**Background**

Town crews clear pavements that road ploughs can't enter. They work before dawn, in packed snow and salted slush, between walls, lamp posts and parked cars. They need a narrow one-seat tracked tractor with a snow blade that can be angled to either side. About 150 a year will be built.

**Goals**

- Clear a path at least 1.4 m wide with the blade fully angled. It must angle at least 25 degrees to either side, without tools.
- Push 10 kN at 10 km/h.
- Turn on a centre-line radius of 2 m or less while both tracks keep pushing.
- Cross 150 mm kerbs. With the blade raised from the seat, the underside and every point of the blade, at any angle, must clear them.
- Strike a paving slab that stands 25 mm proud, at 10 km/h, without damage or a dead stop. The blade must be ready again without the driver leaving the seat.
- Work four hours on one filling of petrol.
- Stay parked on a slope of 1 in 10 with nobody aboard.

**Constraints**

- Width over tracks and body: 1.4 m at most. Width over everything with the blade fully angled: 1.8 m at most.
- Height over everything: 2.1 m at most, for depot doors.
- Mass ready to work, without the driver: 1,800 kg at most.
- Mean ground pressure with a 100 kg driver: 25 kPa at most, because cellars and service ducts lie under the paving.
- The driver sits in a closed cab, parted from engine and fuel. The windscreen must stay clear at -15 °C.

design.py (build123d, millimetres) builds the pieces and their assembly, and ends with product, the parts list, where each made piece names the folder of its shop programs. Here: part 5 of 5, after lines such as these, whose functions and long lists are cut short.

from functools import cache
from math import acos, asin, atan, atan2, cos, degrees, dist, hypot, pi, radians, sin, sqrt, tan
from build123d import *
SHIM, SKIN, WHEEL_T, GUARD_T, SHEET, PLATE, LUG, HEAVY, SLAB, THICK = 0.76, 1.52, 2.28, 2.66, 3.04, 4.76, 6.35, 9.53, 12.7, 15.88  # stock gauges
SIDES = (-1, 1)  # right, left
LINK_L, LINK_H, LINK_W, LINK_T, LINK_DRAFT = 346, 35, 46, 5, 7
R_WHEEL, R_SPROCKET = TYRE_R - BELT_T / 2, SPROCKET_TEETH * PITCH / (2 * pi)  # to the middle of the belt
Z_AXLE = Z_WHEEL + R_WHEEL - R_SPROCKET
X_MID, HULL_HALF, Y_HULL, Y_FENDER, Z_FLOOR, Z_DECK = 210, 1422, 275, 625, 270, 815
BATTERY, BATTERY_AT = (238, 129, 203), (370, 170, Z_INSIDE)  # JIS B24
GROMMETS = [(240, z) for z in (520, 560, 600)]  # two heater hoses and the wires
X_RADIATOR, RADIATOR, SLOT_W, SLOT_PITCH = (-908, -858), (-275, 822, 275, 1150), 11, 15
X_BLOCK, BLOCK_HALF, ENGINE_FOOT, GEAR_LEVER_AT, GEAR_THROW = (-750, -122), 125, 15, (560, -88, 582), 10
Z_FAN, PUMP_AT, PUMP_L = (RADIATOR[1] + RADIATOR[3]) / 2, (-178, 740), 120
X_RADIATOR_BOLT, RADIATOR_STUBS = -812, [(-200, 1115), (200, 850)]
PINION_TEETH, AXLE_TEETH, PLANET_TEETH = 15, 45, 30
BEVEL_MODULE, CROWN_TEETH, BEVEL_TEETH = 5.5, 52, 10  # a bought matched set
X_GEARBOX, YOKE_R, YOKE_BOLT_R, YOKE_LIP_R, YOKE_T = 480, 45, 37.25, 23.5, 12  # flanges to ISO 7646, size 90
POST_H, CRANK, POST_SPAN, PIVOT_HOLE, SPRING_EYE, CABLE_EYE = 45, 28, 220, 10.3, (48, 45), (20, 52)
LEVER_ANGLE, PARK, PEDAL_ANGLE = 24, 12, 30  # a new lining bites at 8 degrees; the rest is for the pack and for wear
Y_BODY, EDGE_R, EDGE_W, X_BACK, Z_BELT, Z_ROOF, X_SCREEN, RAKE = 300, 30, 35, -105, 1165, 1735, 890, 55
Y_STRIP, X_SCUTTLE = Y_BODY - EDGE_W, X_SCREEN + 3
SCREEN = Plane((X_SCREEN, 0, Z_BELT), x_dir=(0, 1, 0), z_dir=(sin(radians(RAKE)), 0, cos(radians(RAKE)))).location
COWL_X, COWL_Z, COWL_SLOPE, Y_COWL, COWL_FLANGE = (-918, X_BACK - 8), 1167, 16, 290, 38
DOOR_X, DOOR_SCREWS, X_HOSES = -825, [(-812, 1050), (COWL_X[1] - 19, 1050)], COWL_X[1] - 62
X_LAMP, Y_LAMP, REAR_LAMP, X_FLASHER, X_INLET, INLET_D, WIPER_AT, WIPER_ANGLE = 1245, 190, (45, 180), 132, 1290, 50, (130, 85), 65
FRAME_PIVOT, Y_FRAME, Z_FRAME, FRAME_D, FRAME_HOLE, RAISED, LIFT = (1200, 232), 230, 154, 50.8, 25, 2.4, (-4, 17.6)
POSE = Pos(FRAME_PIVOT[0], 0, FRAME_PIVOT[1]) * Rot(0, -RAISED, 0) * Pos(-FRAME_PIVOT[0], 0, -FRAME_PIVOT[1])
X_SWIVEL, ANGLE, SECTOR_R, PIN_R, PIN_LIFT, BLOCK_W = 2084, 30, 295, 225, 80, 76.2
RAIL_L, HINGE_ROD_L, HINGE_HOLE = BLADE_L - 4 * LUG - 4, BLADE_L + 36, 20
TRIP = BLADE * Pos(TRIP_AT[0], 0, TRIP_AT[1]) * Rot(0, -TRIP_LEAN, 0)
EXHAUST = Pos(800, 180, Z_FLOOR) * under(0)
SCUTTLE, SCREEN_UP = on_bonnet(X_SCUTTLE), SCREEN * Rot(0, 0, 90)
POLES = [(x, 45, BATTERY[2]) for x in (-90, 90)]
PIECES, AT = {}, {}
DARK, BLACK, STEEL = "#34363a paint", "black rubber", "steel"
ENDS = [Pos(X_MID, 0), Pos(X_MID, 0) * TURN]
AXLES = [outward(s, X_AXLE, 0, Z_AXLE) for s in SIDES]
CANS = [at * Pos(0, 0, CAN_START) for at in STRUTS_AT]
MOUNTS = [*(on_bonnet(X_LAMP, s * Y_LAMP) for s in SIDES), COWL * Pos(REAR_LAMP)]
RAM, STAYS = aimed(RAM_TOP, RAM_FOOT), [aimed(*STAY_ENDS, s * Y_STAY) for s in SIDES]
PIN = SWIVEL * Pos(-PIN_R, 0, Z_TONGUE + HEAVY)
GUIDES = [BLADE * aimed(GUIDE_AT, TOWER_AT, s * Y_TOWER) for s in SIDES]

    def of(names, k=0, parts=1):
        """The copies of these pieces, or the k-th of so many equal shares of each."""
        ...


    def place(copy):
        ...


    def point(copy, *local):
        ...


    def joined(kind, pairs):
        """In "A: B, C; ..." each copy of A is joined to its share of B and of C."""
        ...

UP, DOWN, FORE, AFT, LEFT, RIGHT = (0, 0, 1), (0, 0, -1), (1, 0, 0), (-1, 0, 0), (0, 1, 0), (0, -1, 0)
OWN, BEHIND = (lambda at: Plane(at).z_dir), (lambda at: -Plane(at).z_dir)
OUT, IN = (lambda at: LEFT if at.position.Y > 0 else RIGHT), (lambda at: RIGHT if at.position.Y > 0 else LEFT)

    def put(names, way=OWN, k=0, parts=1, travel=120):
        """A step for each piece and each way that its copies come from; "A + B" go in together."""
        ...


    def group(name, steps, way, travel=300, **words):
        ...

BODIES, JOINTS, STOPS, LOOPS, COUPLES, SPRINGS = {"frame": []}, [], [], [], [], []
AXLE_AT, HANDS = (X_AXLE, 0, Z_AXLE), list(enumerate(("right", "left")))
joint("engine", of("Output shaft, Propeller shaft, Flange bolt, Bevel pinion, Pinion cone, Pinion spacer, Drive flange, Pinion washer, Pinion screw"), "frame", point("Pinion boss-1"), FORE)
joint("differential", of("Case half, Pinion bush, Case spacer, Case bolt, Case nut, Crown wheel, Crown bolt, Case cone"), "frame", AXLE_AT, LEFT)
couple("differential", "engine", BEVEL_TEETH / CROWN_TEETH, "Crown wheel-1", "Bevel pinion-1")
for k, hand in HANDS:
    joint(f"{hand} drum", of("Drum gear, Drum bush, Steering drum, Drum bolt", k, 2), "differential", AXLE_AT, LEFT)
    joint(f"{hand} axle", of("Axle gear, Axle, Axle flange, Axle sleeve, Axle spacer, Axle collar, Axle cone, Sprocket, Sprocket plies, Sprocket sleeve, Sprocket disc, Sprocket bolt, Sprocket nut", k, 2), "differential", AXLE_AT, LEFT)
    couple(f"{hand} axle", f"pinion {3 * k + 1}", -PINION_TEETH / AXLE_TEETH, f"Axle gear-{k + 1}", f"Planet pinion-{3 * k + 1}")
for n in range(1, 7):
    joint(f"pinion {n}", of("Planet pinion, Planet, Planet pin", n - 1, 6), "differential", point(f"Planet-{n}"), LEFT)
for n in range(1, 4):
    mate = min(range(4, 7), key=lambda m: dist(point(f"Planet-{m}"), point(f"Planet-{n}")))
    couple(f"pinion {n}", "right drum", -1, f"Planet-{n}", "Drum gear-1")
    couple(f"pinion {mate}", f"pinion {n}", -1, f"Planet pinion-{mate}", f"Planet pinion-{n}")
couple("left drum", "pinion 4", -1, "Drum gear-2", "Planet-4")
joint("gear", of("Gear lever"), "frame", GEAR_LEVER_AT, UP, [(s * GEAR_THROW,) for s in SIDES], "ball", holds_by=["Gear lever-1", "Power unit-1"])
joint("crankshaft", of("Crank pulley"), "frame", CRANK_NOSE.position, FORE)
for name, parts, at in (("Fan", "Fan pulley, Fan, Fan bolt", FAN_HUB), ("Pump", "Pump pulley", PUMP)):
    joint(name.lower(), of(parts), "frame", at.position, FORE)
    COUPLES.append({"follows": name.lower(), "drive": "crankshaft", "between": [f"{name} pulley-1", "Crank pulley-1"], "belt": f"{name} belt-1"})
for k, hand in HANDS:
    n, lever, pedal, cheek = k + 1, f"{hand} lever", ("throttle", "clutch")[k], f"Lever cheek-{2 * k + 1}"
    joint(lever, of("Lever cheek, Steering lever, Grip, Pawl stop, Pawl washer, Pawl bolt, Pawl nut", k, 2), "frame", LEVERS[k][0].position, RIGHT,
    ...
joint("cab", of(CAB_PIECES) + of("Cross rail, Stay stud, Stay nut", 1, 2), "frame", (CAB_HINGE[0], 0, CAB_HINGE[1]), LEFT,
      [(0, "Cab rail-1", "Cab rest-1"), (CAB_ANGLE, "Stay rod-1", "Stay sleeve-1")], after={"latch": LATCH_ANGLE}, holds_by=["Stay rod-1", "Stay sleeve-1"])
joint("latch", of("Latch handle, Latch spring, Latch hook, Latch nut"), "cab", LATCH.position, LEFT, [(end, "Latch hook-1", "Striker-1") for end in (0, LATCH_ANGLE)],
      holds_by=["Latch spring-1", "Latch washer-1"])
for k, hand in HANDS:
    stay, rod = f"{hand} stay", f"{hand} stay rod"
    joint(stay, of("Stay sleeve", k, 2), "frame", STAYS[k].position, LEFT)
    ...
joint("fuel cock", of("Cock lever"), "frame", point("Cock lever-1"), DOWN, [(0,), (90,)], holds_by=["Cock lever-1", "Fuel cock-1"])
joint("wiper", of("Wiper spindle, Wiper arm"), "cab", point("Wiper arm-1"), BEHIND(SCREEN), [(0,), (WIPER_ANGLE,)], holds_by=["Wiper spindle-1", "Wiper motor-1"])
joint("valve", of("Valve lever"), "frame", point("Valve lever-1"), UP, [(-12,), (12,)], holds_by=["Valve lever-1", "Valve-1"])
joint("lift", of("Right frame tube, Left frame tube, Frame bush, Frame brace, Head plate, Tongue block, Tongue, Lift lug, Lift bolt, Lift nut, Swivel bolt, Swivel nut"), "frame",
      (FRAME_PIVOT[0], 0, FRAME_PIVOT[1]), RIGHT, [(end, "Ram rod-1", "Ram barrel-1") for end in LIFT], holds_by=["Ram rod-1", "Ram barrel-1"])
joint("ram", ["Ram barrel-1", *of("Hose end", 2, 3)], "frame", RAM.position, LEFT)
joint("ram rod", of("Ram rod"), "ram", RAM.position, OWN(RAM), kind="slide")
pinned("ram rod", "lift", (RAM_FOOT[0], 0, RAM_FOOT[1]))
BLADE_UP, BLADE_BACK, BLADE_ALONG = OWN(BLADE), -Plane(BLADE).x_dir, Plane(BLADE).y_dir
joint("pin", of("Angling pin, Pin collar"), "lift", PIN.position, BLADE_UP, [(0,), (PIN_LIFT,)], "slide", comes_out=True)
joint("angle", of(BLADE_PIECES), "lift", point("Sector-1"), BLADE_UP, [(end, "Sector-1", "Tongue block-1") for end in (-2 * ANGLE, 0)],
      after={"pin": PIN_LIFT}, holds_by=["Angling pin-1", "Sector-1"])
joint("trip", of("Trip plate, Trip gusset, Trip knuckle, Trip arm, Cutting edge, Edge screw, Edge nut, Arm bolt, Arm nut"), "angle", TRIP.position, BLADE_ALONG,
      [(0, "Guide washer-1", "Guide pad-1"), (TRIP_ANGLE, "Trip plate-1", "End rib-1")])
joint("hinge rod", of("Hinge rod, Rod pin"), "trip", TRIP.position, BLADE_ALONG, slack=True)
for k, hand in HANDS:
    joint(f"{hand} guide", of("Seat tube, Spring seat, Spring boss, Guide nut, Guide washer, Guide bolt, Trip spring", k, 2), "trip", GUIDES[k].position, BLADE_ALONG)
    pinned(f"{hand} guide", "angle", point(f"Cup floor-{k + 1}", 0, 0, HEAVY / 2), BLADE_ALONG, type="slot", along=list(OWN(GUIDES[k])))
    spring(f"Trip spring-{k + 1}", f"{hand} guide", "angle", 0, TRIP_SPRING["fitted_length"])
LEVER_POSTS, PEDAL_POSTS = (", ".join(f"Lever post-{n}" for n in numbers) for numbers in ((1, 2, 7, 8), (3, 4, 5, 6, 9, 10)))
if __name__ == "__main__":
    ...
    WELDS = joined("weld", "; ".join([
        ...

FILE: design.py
        *(f"{arm}: Bearing boss-{n}, Spindle-{n}" for n, arm in enumerate(("Tandem beam-1", "Bogie arm-1", "Tandem beam-2", "Bogie arm-2"), 1)),
        "Tandem beam: Tandem liner, Tandem horn, Tension block", "Bogie arm: Bogie liner, Spring horn", "Slide plate: Rear spindle, Push block", "Spring can: Can end, Can cap", "Spring rod: Spring piston",
        *(f"Spring rod-{n}: Spring eye-{2 * n - 1}; Can cap-{n}: Spring eye-{2 * n}; Hull side-{n}: Stay stud-{n}" for n in (1, 2)), "Hub: Wheel half",
        *(f"Wheel half-{2 * n - 1}: Wheel half-{2 * n}" for n in range(1, 7)),
        "Right body side: Bonnet, Body back, Dash, Body foot-1, Body foot-2, Belt rail-1", "Left body side: Bonnet, Body back, Dash, Body foot-3, Body foot-4, Belt rail-2",
        "Body back: Cross rail-1", "Belt rail: Cab rest", "Bonnet: Bonnet lug, Cross rail-2", "Belt rail-2: Striker", "Cab back: Roof, Right cab side, Left cab side, Cross rail-3",
        "Cab rail: Right cab side, Stay stud-3, Grab handle-1", "Latch rail: Left cab side, Stay stud-4, Grab handle-2",
        "Oil tank top: Oil tank trough, Oil union", "Fender deck-1: Oil tank nut", "Tank shell: Tank end, Filler neck, Fuel nipple", "Tail deck: Tank end, Filler neck", "Cowl top: Cowl back, Cowl front",
        "Cowl back: Cowl foot-1, Cowl foot-3, Door nut-1, Door nut-3", "Cowl front: Cowl foot-2, Cowl foot-4, Door nut-2, Door nut-4",
        "Roof: Right cab side, Left cab side", "Screen frame: Roof, Right cab side, Left cab side, Cross rail-4, Cab lug",
        "Arch: Arch prop, Arch lug", "Right frame tube: Frame brace, Head plate", "Left frame tube: Frame brace, Head plate", "Tongue block: Head plate, Tongue", "Tongue: Lift lug",
        "Blade skin: Top rail, Stiffener, End rib, Sector, Tower cheek, Hinge lug", "Sector: Inner strut, Outer strut, Hinge lug", "Stiffener: Inner strut, Outer strut, Tower cheek, Tower nut",
        "Tower seat: Tower cheek, Tower cup", "Tower cup: Cup floor", "Trip plate: Trip gusset, Trip knuckle, Trip arm", "Spring seat: Spring boss, Seat tube, Guide nut", "Angling pin: Pin collar"]))
    PRESSED = joined("press", "; ".join([
        "Planet pinion: Planet pin", "Case half: Case cone, Pinion bush", "Drum gear: Drum bush", "Axle housing: Case cup, Axle cup, Axle seal", "Axle: Axle cone, Axle collar", "Pinion boss: Pinion cup, Pinion seal",
        "Bevel pinion: Pinion cone", "Bearing boss: Pivot cup, Pivot seal", "Hub: Wheel cup, Wheel seal, Grease cap", "Tyre: Wheel half", "Steering lever: Grip",
        *(f"Wheel half-{2 * n - 1}: Valve protector-{n}" for n in range(1, 7)), "Filler neck: Filler cap", "Hinge rod: Rod pin", "Wiper spindle: Wiper arm",
        "Stop bar: Stop buffer", "Spring eye: Eye bush", "Right frame tube: Frame bush-1", "Left frame tube: Frame bush-2", "Frame pin: Frame pin keeper",
        "Differential cover: Rod grommet, Breather", "Oil tank top: Oil tank plug", "Firewall: Firewall grommet"]))
    CLAMPED, MOULDED = joined("clamp", "Battery: Main fuse"), joined("overmould", "Sprocket: Sprocket plies")
    GLUED = joined("glue", "Brake band: Brake lining; Side gasket: Side pane; Right cab side: Side gasket-1; Left cab side: Side gasket-2; "
                           "Windscreen gasket: Screen frame, Windscreen; Rear gasket: Roof, Cab back, Rear pane; Cowl front: Hose grommet; Cowl back: Radiator seal; Power unit: Bell seal; "
                           "Bonnet: Scuttle flap, Air inlet; Cab seal: Belt rail, Cross rail-1")

    def behind_sprocket(bolt, out):
        """A housing bolt's way in: from behind the sprocket, and over or under the housing."""
        x, _, z = place(bolt).position - Vector(AXLE_AT)
        level = 75 if z > -1 else -75
        return {"put": [bolt], "path": [list(Vector(out) * 31), [0, 0, level - z], [-110 - x, 0, 0], [-135, 0, 40 - level], list(Vector(out) * 400)]}

    def bearings(name, k=0, parts=1):
        """Two taper bearings with their spacer between them."""
        first, second = (put(f"{name} cone + {name} cup", BEHIND, 2 * k + i, 2 * parts) for i in (0, 1))
        return [*first, *put(f"{name} spacer", OWN, k, parts, 220), *second]

    def out_and_up(name, k=0, parts=1, travel=22, aside=0):
        """Bolts that come down beside their holes."""
        return [{"put": [bolt], "path": [list(OWN(place(bolt)) * travel), *[list(Vector(OUT(place(bolt))) * aside)] * bool(aside), [0, 0, 900]]}
                for bolt in sorted(of(name, k, parts), key=lambda bolt: point(bolt)[2])]

    def running_gear(k, hand):
        n, out, inward = k + 1, (RIGHT, LEFT)[k], (LEFT, RIGHT)[k]
        half = lambda names, way=OWN, travel=120: put(names, way, k, 2, travel)
        pivot = lambda i: [*put("Bearing boss, Spindle", out, 2 * k + i, 4), *bearings("Pivot", 2 * k + i, 4), *put("Pivot seal", BEHIND, 2 * k + i, 4)]
        wheel = lambda w: group(f"wheel {w + 1}", [*put("Hub, Wheel half, Tyre, Valve protector", OWN, w, 6), *put("Wheel cone + Wheel cup, Wheel seal", BEHIND, w, 6)], out)
        belt = lambda b: group(f"belt {b + 1}", [*put("Belt, Tyre guard", (LEFT, RIGHT)[b % 2], b, 4), *put("Track bolt", OWN, b, 4, 30)], out, 450)
        tandem = [*half("Tandem beam, Tandem liner"), *pivot(0), *half("Tandem horn, Tension block", UP), *group(f"{hand} slide", half("Slide plate, Rear spindle", out) + half("Push block", inward), out), *half("Clamp plate", inward),
                  *half("Slide bolt, Slide nut, Tension nut, Tension screw")]
        bogie = [*half("Bogie arm, Bogie liner"), *pivot(1), *half("Spring horn", UP)]
        can = [*half("Spring can"), *half("Can end", BEHIND), *half("Suspension spring", OWN, 350), *group(f"{hand} rod", half("Spring rod, Spring piston"), OWN(CANS[k]), 900),
               *half("Can cap"), *half("Spring eye", Plane(CANS[k]).x_dir), *half("Eye bush")]
        housing = [*half("Axle housing"), *bearings("Axle", k, 2), *half("Axle seal")]
        axle = [*half("Axle, Axle flange"), *half("Axle sleeve", inward, 450), *group(f"{hand} sprocket", half("Sprocket plies, Sprocket, Sprocket sleeve"), out),
                *half("Sprocket disc, Sprocket bolt, Sprocket nut"), *group(f"{hand} housing", housing, inward, 450), *half("Axle collar, Housing shim", inward, 300)]
        return [*half("Sleeve", out), *group(f"{hand} suspension", [*tandem, *group(f"{hand} bogie", bogie, out), *group(f"{hand} can", can, UP), *half("Horn bolt, Horn nut")], out),
                *half("Retainer, Retainer bolt"), *belt(k + 1), *group(f"{hand} axle", axle, out, 500),
                *(behind_sprocket(bolt, out) for bolt in sorted(of("Housing bolt", k, 2), key=lambda bolt: -point(bolt)[0])),
                *wheel(3 * k), *wheel(3 * k + 1), *wheel(3 * k + 2), *half("Wheel washer, Wheel nut, Grease cap"), *belt(3 * k), *half("Cross link", BEHIND, 20), *half("Track nut", OWN, LINK_H)]

    def band(k, hand):
        half = lambda names, way=OWN: put(names, way, k, 2)
        return group(f"{hand} band", [*half("Brake band, Band lug, Brake lining", LEFT), *half("Brake rod"), *put("Brake bolt, Brake nut", OWN, 2 * k + 1, 4)], (RIGHT, LEFT)[k])

    def controls(k, hand):
        half = lambda names, way=OWN, travel=60: put(names, way, k, 2, travel)
        lever = [*half("Steering lever"), *put(f"Lever cheek-{2 * k + 1}", IN), *half("Trunnion", OUT), *half("Grip", OWN, 120), *put(f"Lever cheek-{2 * k + 2}", OUT),
                 *half("Pawl stop, Parking pawl", OUT), *half("Pawl washer, Pawl bolt"), *half("Pawl nut", OWN, 13)]
        return [*group(f"{hand} pedal", [*half("Pedal foot"), *half("Pedal rod", IN), *half("Pedal pad")], UP), *half("Pedal bolt, Pedal nut"),
                *half("Release nut", UP, 90), *group(f"{hand} lever", lever, UP), *half("Lever bolt, Lever nut, Spring pack, Adjusting nut", OWN, 70)]

    def lamp(k):
        unit = put("Lamp mount + Lamp shell + Lamp lens", OWN, k, 2) if k < 2 else put("Rear lamp mount + Rear lamp shell + Rear lamp lens")
        return [*unit, {"put": [f"Lamp nut-{k + 1}"], "path": [list(BEHIND(MOUNTS[k]) * 20), *[[-60, 0, 36], [-120, 0, 0]] * (k < 2), [0, 0, -500]]}]

    HULL = [
        *put("Nose floor"), *put("Tail floor", AFT), *put(f"Engine bearer, Cover post, {PEDAL_POSTS}", UP), *put("Frame lug, Drain nut, Drain plug", DOWN), *group("firewall", put("Firewall, Hatch nut"), UP),
        *group("carrier", [*put("Bulkhead"), *put("Housing plate, Housing pad", OUT), *put("Anchor lug, Cover ring", UP), *put("Pinion pad")], UP, 600), *put("Hull side", OUT),
        *put("Cross tube, Stop bar", travel=800), *put("Shaft bush, Stop buffer, Firewall grommet"), *put("Seat pad, Stay stud-1, Stay stud-2", IN), *put("Cross shaft", travel=800),
        *(step for k, hand in HANDS for step in group(f"{hand} deck", put("Fender deck, Nut pad", OWN, k, 2), UP)), *put("Oil tank nut", travel=20),
        *group("front bumper", put("Front bumper, Bumper nut"), FORE), *put("Rear bumper", AFT), *put("Fender skirt", OUT),
        *group("push frame", [*put("Frame brace-1, Frame brace-2"), *put("Right frame tube, Left frame tube", OUT), *put("Head plate, Tongue block, Tongue, Lift lug", UP), *put("Frame bush")], FORE, 600),
        *put("Frame pin", BEHIND), *put("Frame pin keeper")]
    DRIVE = [
        *group("differential", [
            *put("Case half, Pinion bush", OWN, 1, 2), *put("Crown wheel", RIGHT), *put("Crown bolt"), *put("Axle gear-2", RIGHT), *put("Planet pinion", RIGHT, 1, 2, 200), *put("Planet pinion", RIGHT, 0, 2),
            *put("Axle gear-1, Case spacer", RIGHT), *group("right case half", put("Case half, Pinion bush", OWN, 0, 2), RIGHT), *put("Case bolt, Case nut", travel=180), *put("Planet, Planet pin"),
            *(step for k, hand in HANDS for step in group(f"{hand} drum gear", put("Drum gear, Drum bush", BEHIND, k, 2), OWN(AXLES[k]))), *put("Steering drum, Drum bolt, Case cone + Case cup"),
            *band(*HANDS[0]), *band(*HANDS[1])], UP, path=[[25, 0, 0], [0, 0, 600]]),
        *({"put": [copy], "path": [list(OWN(place(copy)) * 45), [25, 0, 0], [0, 0, 600]]} for copy in of("Brake bolt, Brake nut")[::2]), *put("Pinion shim"),
        *group("pinion", [*put("Pinion boss"), *bearings("Pinion"), *put("Pinion seal", BEHIND), *put("Bevel pinion", FORE, travel=200), *put("Drive flange, Pinion washer, Pinion screw")], AFT,
               path=[[-125, 0, 0], [0, 0, 600]]),
        *put("Pinion bolt"), *running_gear(*HANDS[0]), *running_gear(*HANDS[1]),
        *put("Cover gasket"), *group("cover", put(f"Differential cover, Parking sector, {LEVER_POSTS}, Rod grommet, Breather", UP), UP), *put("Cover bolt"),
        *controls(*HANDS[0]), *controls(*HANDS[1]), *put("Return spring", UP),
        *group("tank", [*put("Tank shell"), {"put": of("Fuel nipple"), "path": [[-25, 0, 0], [0, 200, 0]]}, *put("Tank end", OUT), *put("Filler neck, Tail deck, Filler cap"), *put("Fuel cock + Cock lever")], UP,
               path=[[45, 0, 0], [0, 0, 700]]), *put("Deck bolt"),
        *put("Propeller shaft", AFT), *out_and_up("Flange bolt", 1, 2, aside=28), *put("Engine mount"),
        *group("engine", [
            *put("Power unit + Output shaft + Gear lever + Crank pulley + Fan pulley"), *put("Pump plate", RIGHT, travel=200), *put("Pump plate bolt"), *put("Pump + Pump pulley", RIGHT), *put("Pump bolt"),
            *({"put": of(name), "in_place": "wound"} for name in ("Pump belt", "Fan belt")), *put("Fan, Fan bolt, Silencer"), *put("Silencer bolt", travel=30)], UP, path=[[-3, 0, 0], [0, 0, 900]]),
        {"put": of("Engine bolt"), "path": [[0, 0, 40], [125, 0, 0], [0, 0, 900]]}, {"put": of("Radiator"), "path": [[0, 0, 5], [-50, 0, 0], [0, 0, 500]]}, *put("Radiator bolt"),
        *group("oil tank", [*put("Oil tank top"), *put("Oil tank trough", DOWN, travel=200), *put("Oil union, Oil tank plug")], UP), *put("Oil tank bolt"),
        *out_and_up("Flange bolt", 0, 2, aside=28), *put("Shaft cover"), *out_and_up("Post bolt", travel=14), {"put": of("Bell seal"), "in_place": "wound"}, *put("Hatch", UP, travel=400), *out_and_up("Hatch bolt"),
        *put("Battery tray, Battery, Battery strap, Main fuse", travel=600), *put("Strap bolt, Strap nut"), *group("seat", put("Seat plate, Seat, Seat screw"), UP), *put("Seat bolt")]

    # The stays are fitted while the cab is tipped open and their springs are long
    BODYWORK = [
        *group("body", [
            *put("Bonnet"), *put("Bonnet lug", UP), *put("Cross rail-2", DOWN), *put("Right body side, Left body side", OUT), *put("Body back, Dash", AFT), *put("Body foot", DOWN),
            *put("Belt rail, Cross rail-1, Cab rest", UP), *put("Striker"), *put("Cab seal", UP), *put("Scuttle flap", -Plane(SCUTTLE).x_dir),
            *put("Air inlet, Switch panel, Panel bolt, Panel nut, Horn, Earth screw, Earth nut"), *put("Horn stud nut", travel=22),
            *lamp(0), *lamp(1), *put("Heater", DOWN, travel=300), *put("Heater screw"),
            *put("Valve + Valve lever", travel=200), *put("Valve bolt, Defroster, Defroster nut"), *put("Hose end-1, Hose end-2, Hose end-3, Hose end-4", travel=15)], UP, 600),
        *({"put": [bolt], "path": [[0, 0, 30], *[[-200, 0, 0]] * (point(bolt)[0] > 0), [0, 0, 900]]} for bolt in of("Foot bolt", 0, 2)),
        *group("cab", [
            *put("Roof, Screen frame"), *put("Cab back", AFT), *put("Cross rail-3, Cross rail-4", LEFT, travel=600), *put("Right cab side, Left cab side", OUT), *put("Cab lug", OWN(SCREEN)), *put("Cab rail, Latch rail", DOWN),
            *put("Stay stud-3, Stay stud-4, Grab handle, Side gasket, Side pane", IN), *put("Rear gasket, Rear pane", FORE),
            *({"put": of(name), "path": [list(BEHIND(SCREEN) * 20), [-420, 0, 0], [0, 0, -700]]} for name in ("Windscreen gasket", "Windscreen")),
            *put("Latch handle"), *put("Latch washer, Latch spring, Latch hook, Latch nut", IN), *put("Flasher base + Flasher dome, Flasher nut"), *put("Wiper motor + Wiper spindle", BEHIND),
            *put("Wiper nut, Wiper arm")], UP, path=[[-19, 0, 0], list(Plane(SCREEN).y_dir * 60), [0, 0, 600]]),
        *put("Hinge bolt, Hinge nut", travel=45),
        *(step for k, hand in HANDS for step in group(f"{hand} stay", put("Stay sleeve + Stay rod, Stay spring, Stay washer, Stay eye", OWN, k, 2, 260), IN(STAYS[k]), 40)), *put("Stay nut", travel=20),
        *group("cowl", [*put("Cowl top"), *put("Cowl back, Cowl front, Cowl foot", DOWN), *put("Door nut, Hose grommet, Radiator seal"), *lamp(2)], UP, 600), *put("Foot bolt-5, Foot bolt-7"),
        *({"put": [bolt], "path": [[0, 0, 30], [-60, 0, 0], [0, OUT(place(bolt))[1] * 400, 0]]} for bolt in ("Foot bolt-6", "Foot bolt-8")), *put("Engine door", OUT), *put("Door screw")]
    PLOUGH = [
        *group("arch", [*put("Arch"), *put("Arch prop, Arch lug", DOWN)], FORE), *put("Arch bolt, Prop bolt"),
        *group("ram", put("Ram barrel + Ram rod") + put("Hose end", OWN, 2, 3), Plane(POSE).x_dir), *put("Arch pin, Arch pin nut", travel=56), *put("Lift bolt, Lift nut"),
        *group("blade", [
            *put("Blade skin"), *group("stiffener", put("Stiffener, Tower nut"), BLADE_BACK),
            *put("Top rail, End rib, Sector, Inner strut, Outer strut, Tower cheek, Hinge lug, Tower seat, Tower cup, Cup floor", BLADE_BACK, travel=300),
            *(step for k, hand in HANDS for step in group(f"{hand} guide", put("Seat tube, Spring seat, Spring boss, Guide nut, Trip spring", OWN(GUIDES[k]), k, 2, 200), BEHIND(GUIDES[k]), 400)),
            *put("Guide pad, Guide washer, Guide bolt", travel=200),
            *group("trip edge", [*put("Trip plate"), *put("Trip gusset, Trip knuckle, Trip arm", -Plane(TRIP).x_dir), *put("Cutting edge", BEHIND), *put("Edge screw, Edge nut")], BEHIND(TRIP)),
            *put("Hinge rod", travel=HINGE_ROD_L), *put("Rod pin", travel=65), *put("Arm bolt", travel=160), *put("Arm nut", travel=25), *put("Tower cover, Tower bolt")], -BLADE_BACK, 400),
        *put("Swivel bolt, Swivel nut"), *group("pin", put("Angling pin") + put("Pin collar", BEHIND), BLADE_UP, 100)]

    def driven(case, held=0):
        """The case has turned so far, and for the last part of that the right drum was held."""
        wheels = {f"wheel {w + 1}": (case + SIDES[w // 3] * held * PINION_TEETH / AXLE_TEETH) * R_SPROCKET / R_WHEEL for w in range(6)}
        return {**dict.fromkeys(("crankshaft", "engine"), case * CROWN_TEETH / BEVEL_TEETH), "right drum": -held, **wheels}

    def cable(d, finish, *stations):
        """Each station is a body, a point and the way that the cable runs there."""
        return {"d": d, "finish": finish, "through": [[body, list(at), list(Vector(way).normalized())] for body, at, way in stations]}

    def hose(n, body, *stations, d=14):
        """From a hose end."""
        return cable(d, BLACK, (body, point(f"Hose end-{n}", 0, 0, 60), OWN(place(f"Hose end-{n}"))), *stations)

    def leads(start, *stations):
        """Live and return, side by side, from a terminal of the switch panel."""
        return [cable(4, colour, *((body, Vector(at) + (0, dy, 0), way) for body, at, way in (("frame", point("Switch panel-1", start, -28, -25), DOWN), *stations)))
                for colour, dy in (("red plastic", 2.2), ("black plastic", -2.2))]

    Y_HOSE, Z_HOSE, Y_LOOM = -Y_BODY - 20, Z_DECK + 8, Y_STRIP - 20
    TAPE = Pos(1535, -Y_BODY - 24, 842) * Rot(0, 80, 0)
    ram_port = lambda n: ("ram", point(f"Hose end-{n}", 0, 0, 60), BEHIND(place(f"Hose end-{n}")))
    taped = lambda x: [("frame", (TAPE * Pos(x, 0, z)).position, OWN(TAPE)) for z in (0, 60)]
    union = lambda n: ("frame", point(f"Oil union-{n}", 0, 0, 30), AFT)
    HOSES = [
        hose(1, "frame", ("frame", (610, Y_HOSE, 1086), (-0.3, 0, -1)), ("frame", (524, Y_HOSE, 890), (-0.6, 0, -1)), ("frame", (400, Y_HOSE, Z_HOSE + 19), AFT),
             ("frame", (-90, Y_HOSE - 45, Z_HOSE + 19), AFT), ("frame", (X_HOSES - 8, -Y_COWL, Z_HOSE + 9), (-0.3, 1, 0.4)), union(2), d=22),  # return, 5/8 inch
        hose(2, "frame", ("frame", (740, Y_HOSE, Z_HOSE), AFT), ("frame", (-60, Y_HOSE, Z_HOSE), AFT), ("frame", (X_HOSES + 12, -Y_COWL, Z_HOSE + 4), (-0.5, 1, 0)),
             ("frame", (-235, -200, Z_HOSE - 12), (-1, 0.4, -0.8)), ("frame", point("Pump-1", 0, 0, -PUMP_L), AFT)),
        cable(22, BLACK, union(1), ("frame", point("Pump-1", 50, 0, -PUMP_L / 2), DOWN)),
        hose(3, "frame", ("frame", (1290, Y_HOSE - 15, Z_HOSE), FORE), *taped(7), ("frame", (1640, -230, 840), (0.3, 1, -0.3)), ("frame", (1675, -85, 765), (0.2, 1, -0.8)), ram_port(6)),
        hose(4, "frame", ("frame", (1290, Y_HOSE, Z_HOSE + 12), FORE), *taped(-7), ("frame", (1565, -190, 965), (-0.2, 1, 0)), ram_port(5)),
        cable(30, BLACK, *taped(0))]  # tape round the ram's two hoses
    through = lambda n: ("frame", point(f"Firewall grommet-{n}"), AFT)
    heater = lambda x, y, z, way: ("frame", point("Heater-1", x, y, z), way)
    loom = lambda dz: [("frame", (915 - dz, Y_LOOM - 23, 960), DOWN), *(("frame", (x, GROMMETS[2][0], GROMMETS[2][1] + dz), AFT) for x in (700, X_BACK))]
    HEATING = [
        *(cable(38, BLACK, ("frame", (X_RADIATOR[1] + 30, *stub), FORE), ("frame", *end)) for stub, end in zip(RADIATOR_STUBS, (((-660, -60, Z_AXLE + 450), DOWN), ((-700, BLOCK_HALF, 845), RIGHT)))),
        *(cable(21, BLACK, heater(x, -45, -70, DOWN), heater(x - 70, -55, -220, (-1, 0, -2)), ("frame", (900, 245, z), AFT), through(n), ("frame", (x - 200, 125, Z_AXLE + 250), RIGHT))
          for n, x, (_, z) in zip((1, 2), (-25, -60), GROMMETS)),
        cable(44, BLACK, ("frame", point("Air inlet-1", 0, 0, -25), BEHIND(place("Air inlet-1"))), heater(85, -70, -20, AFT)),
        *(cable(28, BLACK, heater(-85, y, 20, AFT), ("frame", point(f"Defroster-{n}", 0, -30, 25), UP)) for n, y in ((1, -45), (2, -100)))]
    CONTROL_LINES = [
        cable(8, BLACK, ("frame", point("Fuel cock-1", 0, 0, 50), FORE), ("frame", (-620, 170, 800), (1, 0, 1)), ("frame", (-480, 35, Z_AXLE + 490), RIGHT)),
        cable(6, "zinc steel", ("pin", point("Angling pin-1", 70, 0, 42), LEFT), ("lift", (PIN * Pos(0, 55, 20)).position, AFT), ("lift", (PIN * Pos(-115, 30, 0)).position, RIGHT)),  # the pin's chain
        *(cable(5, "zinc steel", (pedal, point(f"Pedal foot-{n}", *CABLE_EYE, LUG * (s < 0)), (-1, -s, 0)), ("frame", (640, s * 85, 385), AFT), ("frame", (X_GEARBOX - 60, s * 85, 385), AFT))
          for pedal, n, s in (("throttle", 1, -1), ("clutch", 2, 1))),
        cable(45, STEEL, ("frame", (-510, -180, Z_AXLE), AFT), ("frame", (ENDS[1] * EXHAUST).position, DOWN), *(("frame", (x, -180, Z_FLOOR - 45), AFT) for x in (-670, -1050)))]  # exhaust hose
    WIRING = [
        *(cable(12, colour, ("frame", point("Battery-1", x, y, z + 20), UP), ("frame", (170, 200, Z_AXLE + up), AFT), ("frame", (-40, 175 * cos(asin(up / 175)), Z_AXLE + up), RIGHT))
          for colour, (x, y, z), up in zip(("black plastic", "red plastic"), POLES, (70, 100))),  # to the starter
        *(cable(8, colour, ("frame", start, UP), ("frame", (560, Y_LOOM - 30 + dy, 560), FORE), ("frame", (900, Y_LOOM - 45 + dy, 920), UP), ("frame", point("Switch panel-1", -dy - 60, -28, -25), UP))
          for colour, start, dy in (("black plastic", point("Battery-1", *POLES[0][:2], BATTERY[2] + 20), 10), ("red plastic", point("Main fuse-1", 45, 0, 16), 0))),
        *leads(-35, *loom(4), ("frame", (-170, 125, Z_AXLE + 200), RIGHT)),
        *leads(-55, heater(-85, -70, 55, FORE)), cable(4, "black plastic", ("frame", point("Switch panel-1", 80, -28, -25), DOWN), ("frame", point("Earth nut-1", 0, 0, 7), RIGHT)),
        *leads(-15, ("frame", (1100, Y_LAMP, 1090), FORE), ("frame", point("Lamp mount-2", 0, 0, -20), OWN(MOUNTS[1]))),
        *leads(0, ("frame", (1100, -Y_LAMP, 1090), FORE), ("frame", point("Lamp mount-1", 0, 0, -20), OWN(MOUNTS[0]))),
        *leads(15, ("frame", (1030, 20 - Y_BODY, 990), FORE), ("frame", point("Horn-1", 0, 0, -20), FORE)),
        *leads(30, *loom(-4), ("frame", (-500, 225, 700), (-1, 0, 1)), ("frame", (-780, 200, 1130), (-1, 0, 0.5)), ("frame", point("Rear lamp mount-1", 0, 0, -20), OWN(MOUNTS[2]))),
        *leads(50, ("frame", (790, 40, 1000), (-0.5, 0.5, 1)), ("cab", point("Wiper motor-1", 15, -8, -55 - SKIN), OWN(SCREEN))),  # with a loop for the cab to tip
        *leads(70, ("frame", (800, 200, 1100), UP), ("cab", (SCREEN * Pos(275, 120, -22)).position, Plane(SCREEN).y_dir), ("cab", (SCREEN * Pos(275, 480, -22)).position, Plane(SCREEN).y_dir),
               ("cab", (480, 190, Z_ROOF - 110), (-1, -0.3, 0.3)), ("cab", (250, 80, Z_ROOF - 55), (-1, -0.5, 0)), ("cab", point("Flasher base-1", 0, 0, -20), UP))]

    product = {
        "name": "Tracked sidewalk tractor with angling snow blade", "yearly": 150, "pieces": PIECES, "bodies": BODIES, "joins": WELDS + PRESSED + CLAMPED + MOULDED + GLUED, "joints": JOINTS,
        "stops": STOPS, "loops": LOOPS, "couples": COUPLES, "springs": SPRINGS, "cables": HOSES + HEATING + CONTROL_LINES + WIRING, "order": HULL + DRIVE + BODYWORK + PLOUGH,
        "carries": [{"on": ["Seat-1"], "newtons": 1000}],
        "digs": BODIES["trip"],  # the lower edge follows dips below the plane of the tracks
        "spec": {"volts": 12, "loads": [{"on": "Cutting edge-1", "newtons": 5000, "way": list(BLADE_BACK)}, {"on": "Blade skin-1", "newtons": 12000, "way": list(AFT)}, {"in": "Ram barrel-1", "bar": 100},
                                        *({"joint": f"{hand} lever", "newtons": 500} for _, hand in HANDS)]},
        "show": [{"light": True, "move": {"gear.tilt": GEAR_THROW, "valve": -12, "lift": -RAISED}, "seconds": 0.5}, {"move": {**driven(240), "wiper": WIPER_ANGLE}, "seconds": 1.5, "steady": True},
                 {"move": {"right lever": PARK}, "seconds": 0.2}, {"move": {**driven(420, 180), "wiper": 0}, "seconds": 1.1, "steady": True},
                 {"move": {"right lever": 0, "gear.tilt": 0, "valve": 12}, "seconds": 0.2}, {"move": {"lift": LIFT[1]}, "seconds": 0.8}, {"move": {"valve": 0, "pin": PIN_LIFT}, "seconds": 0.3},
                 {"move": {"angle": -2 * ANGLE}, "seconds": 1.1}, {"move": {"pin": 0}, "seconds": 0.3}],
    }
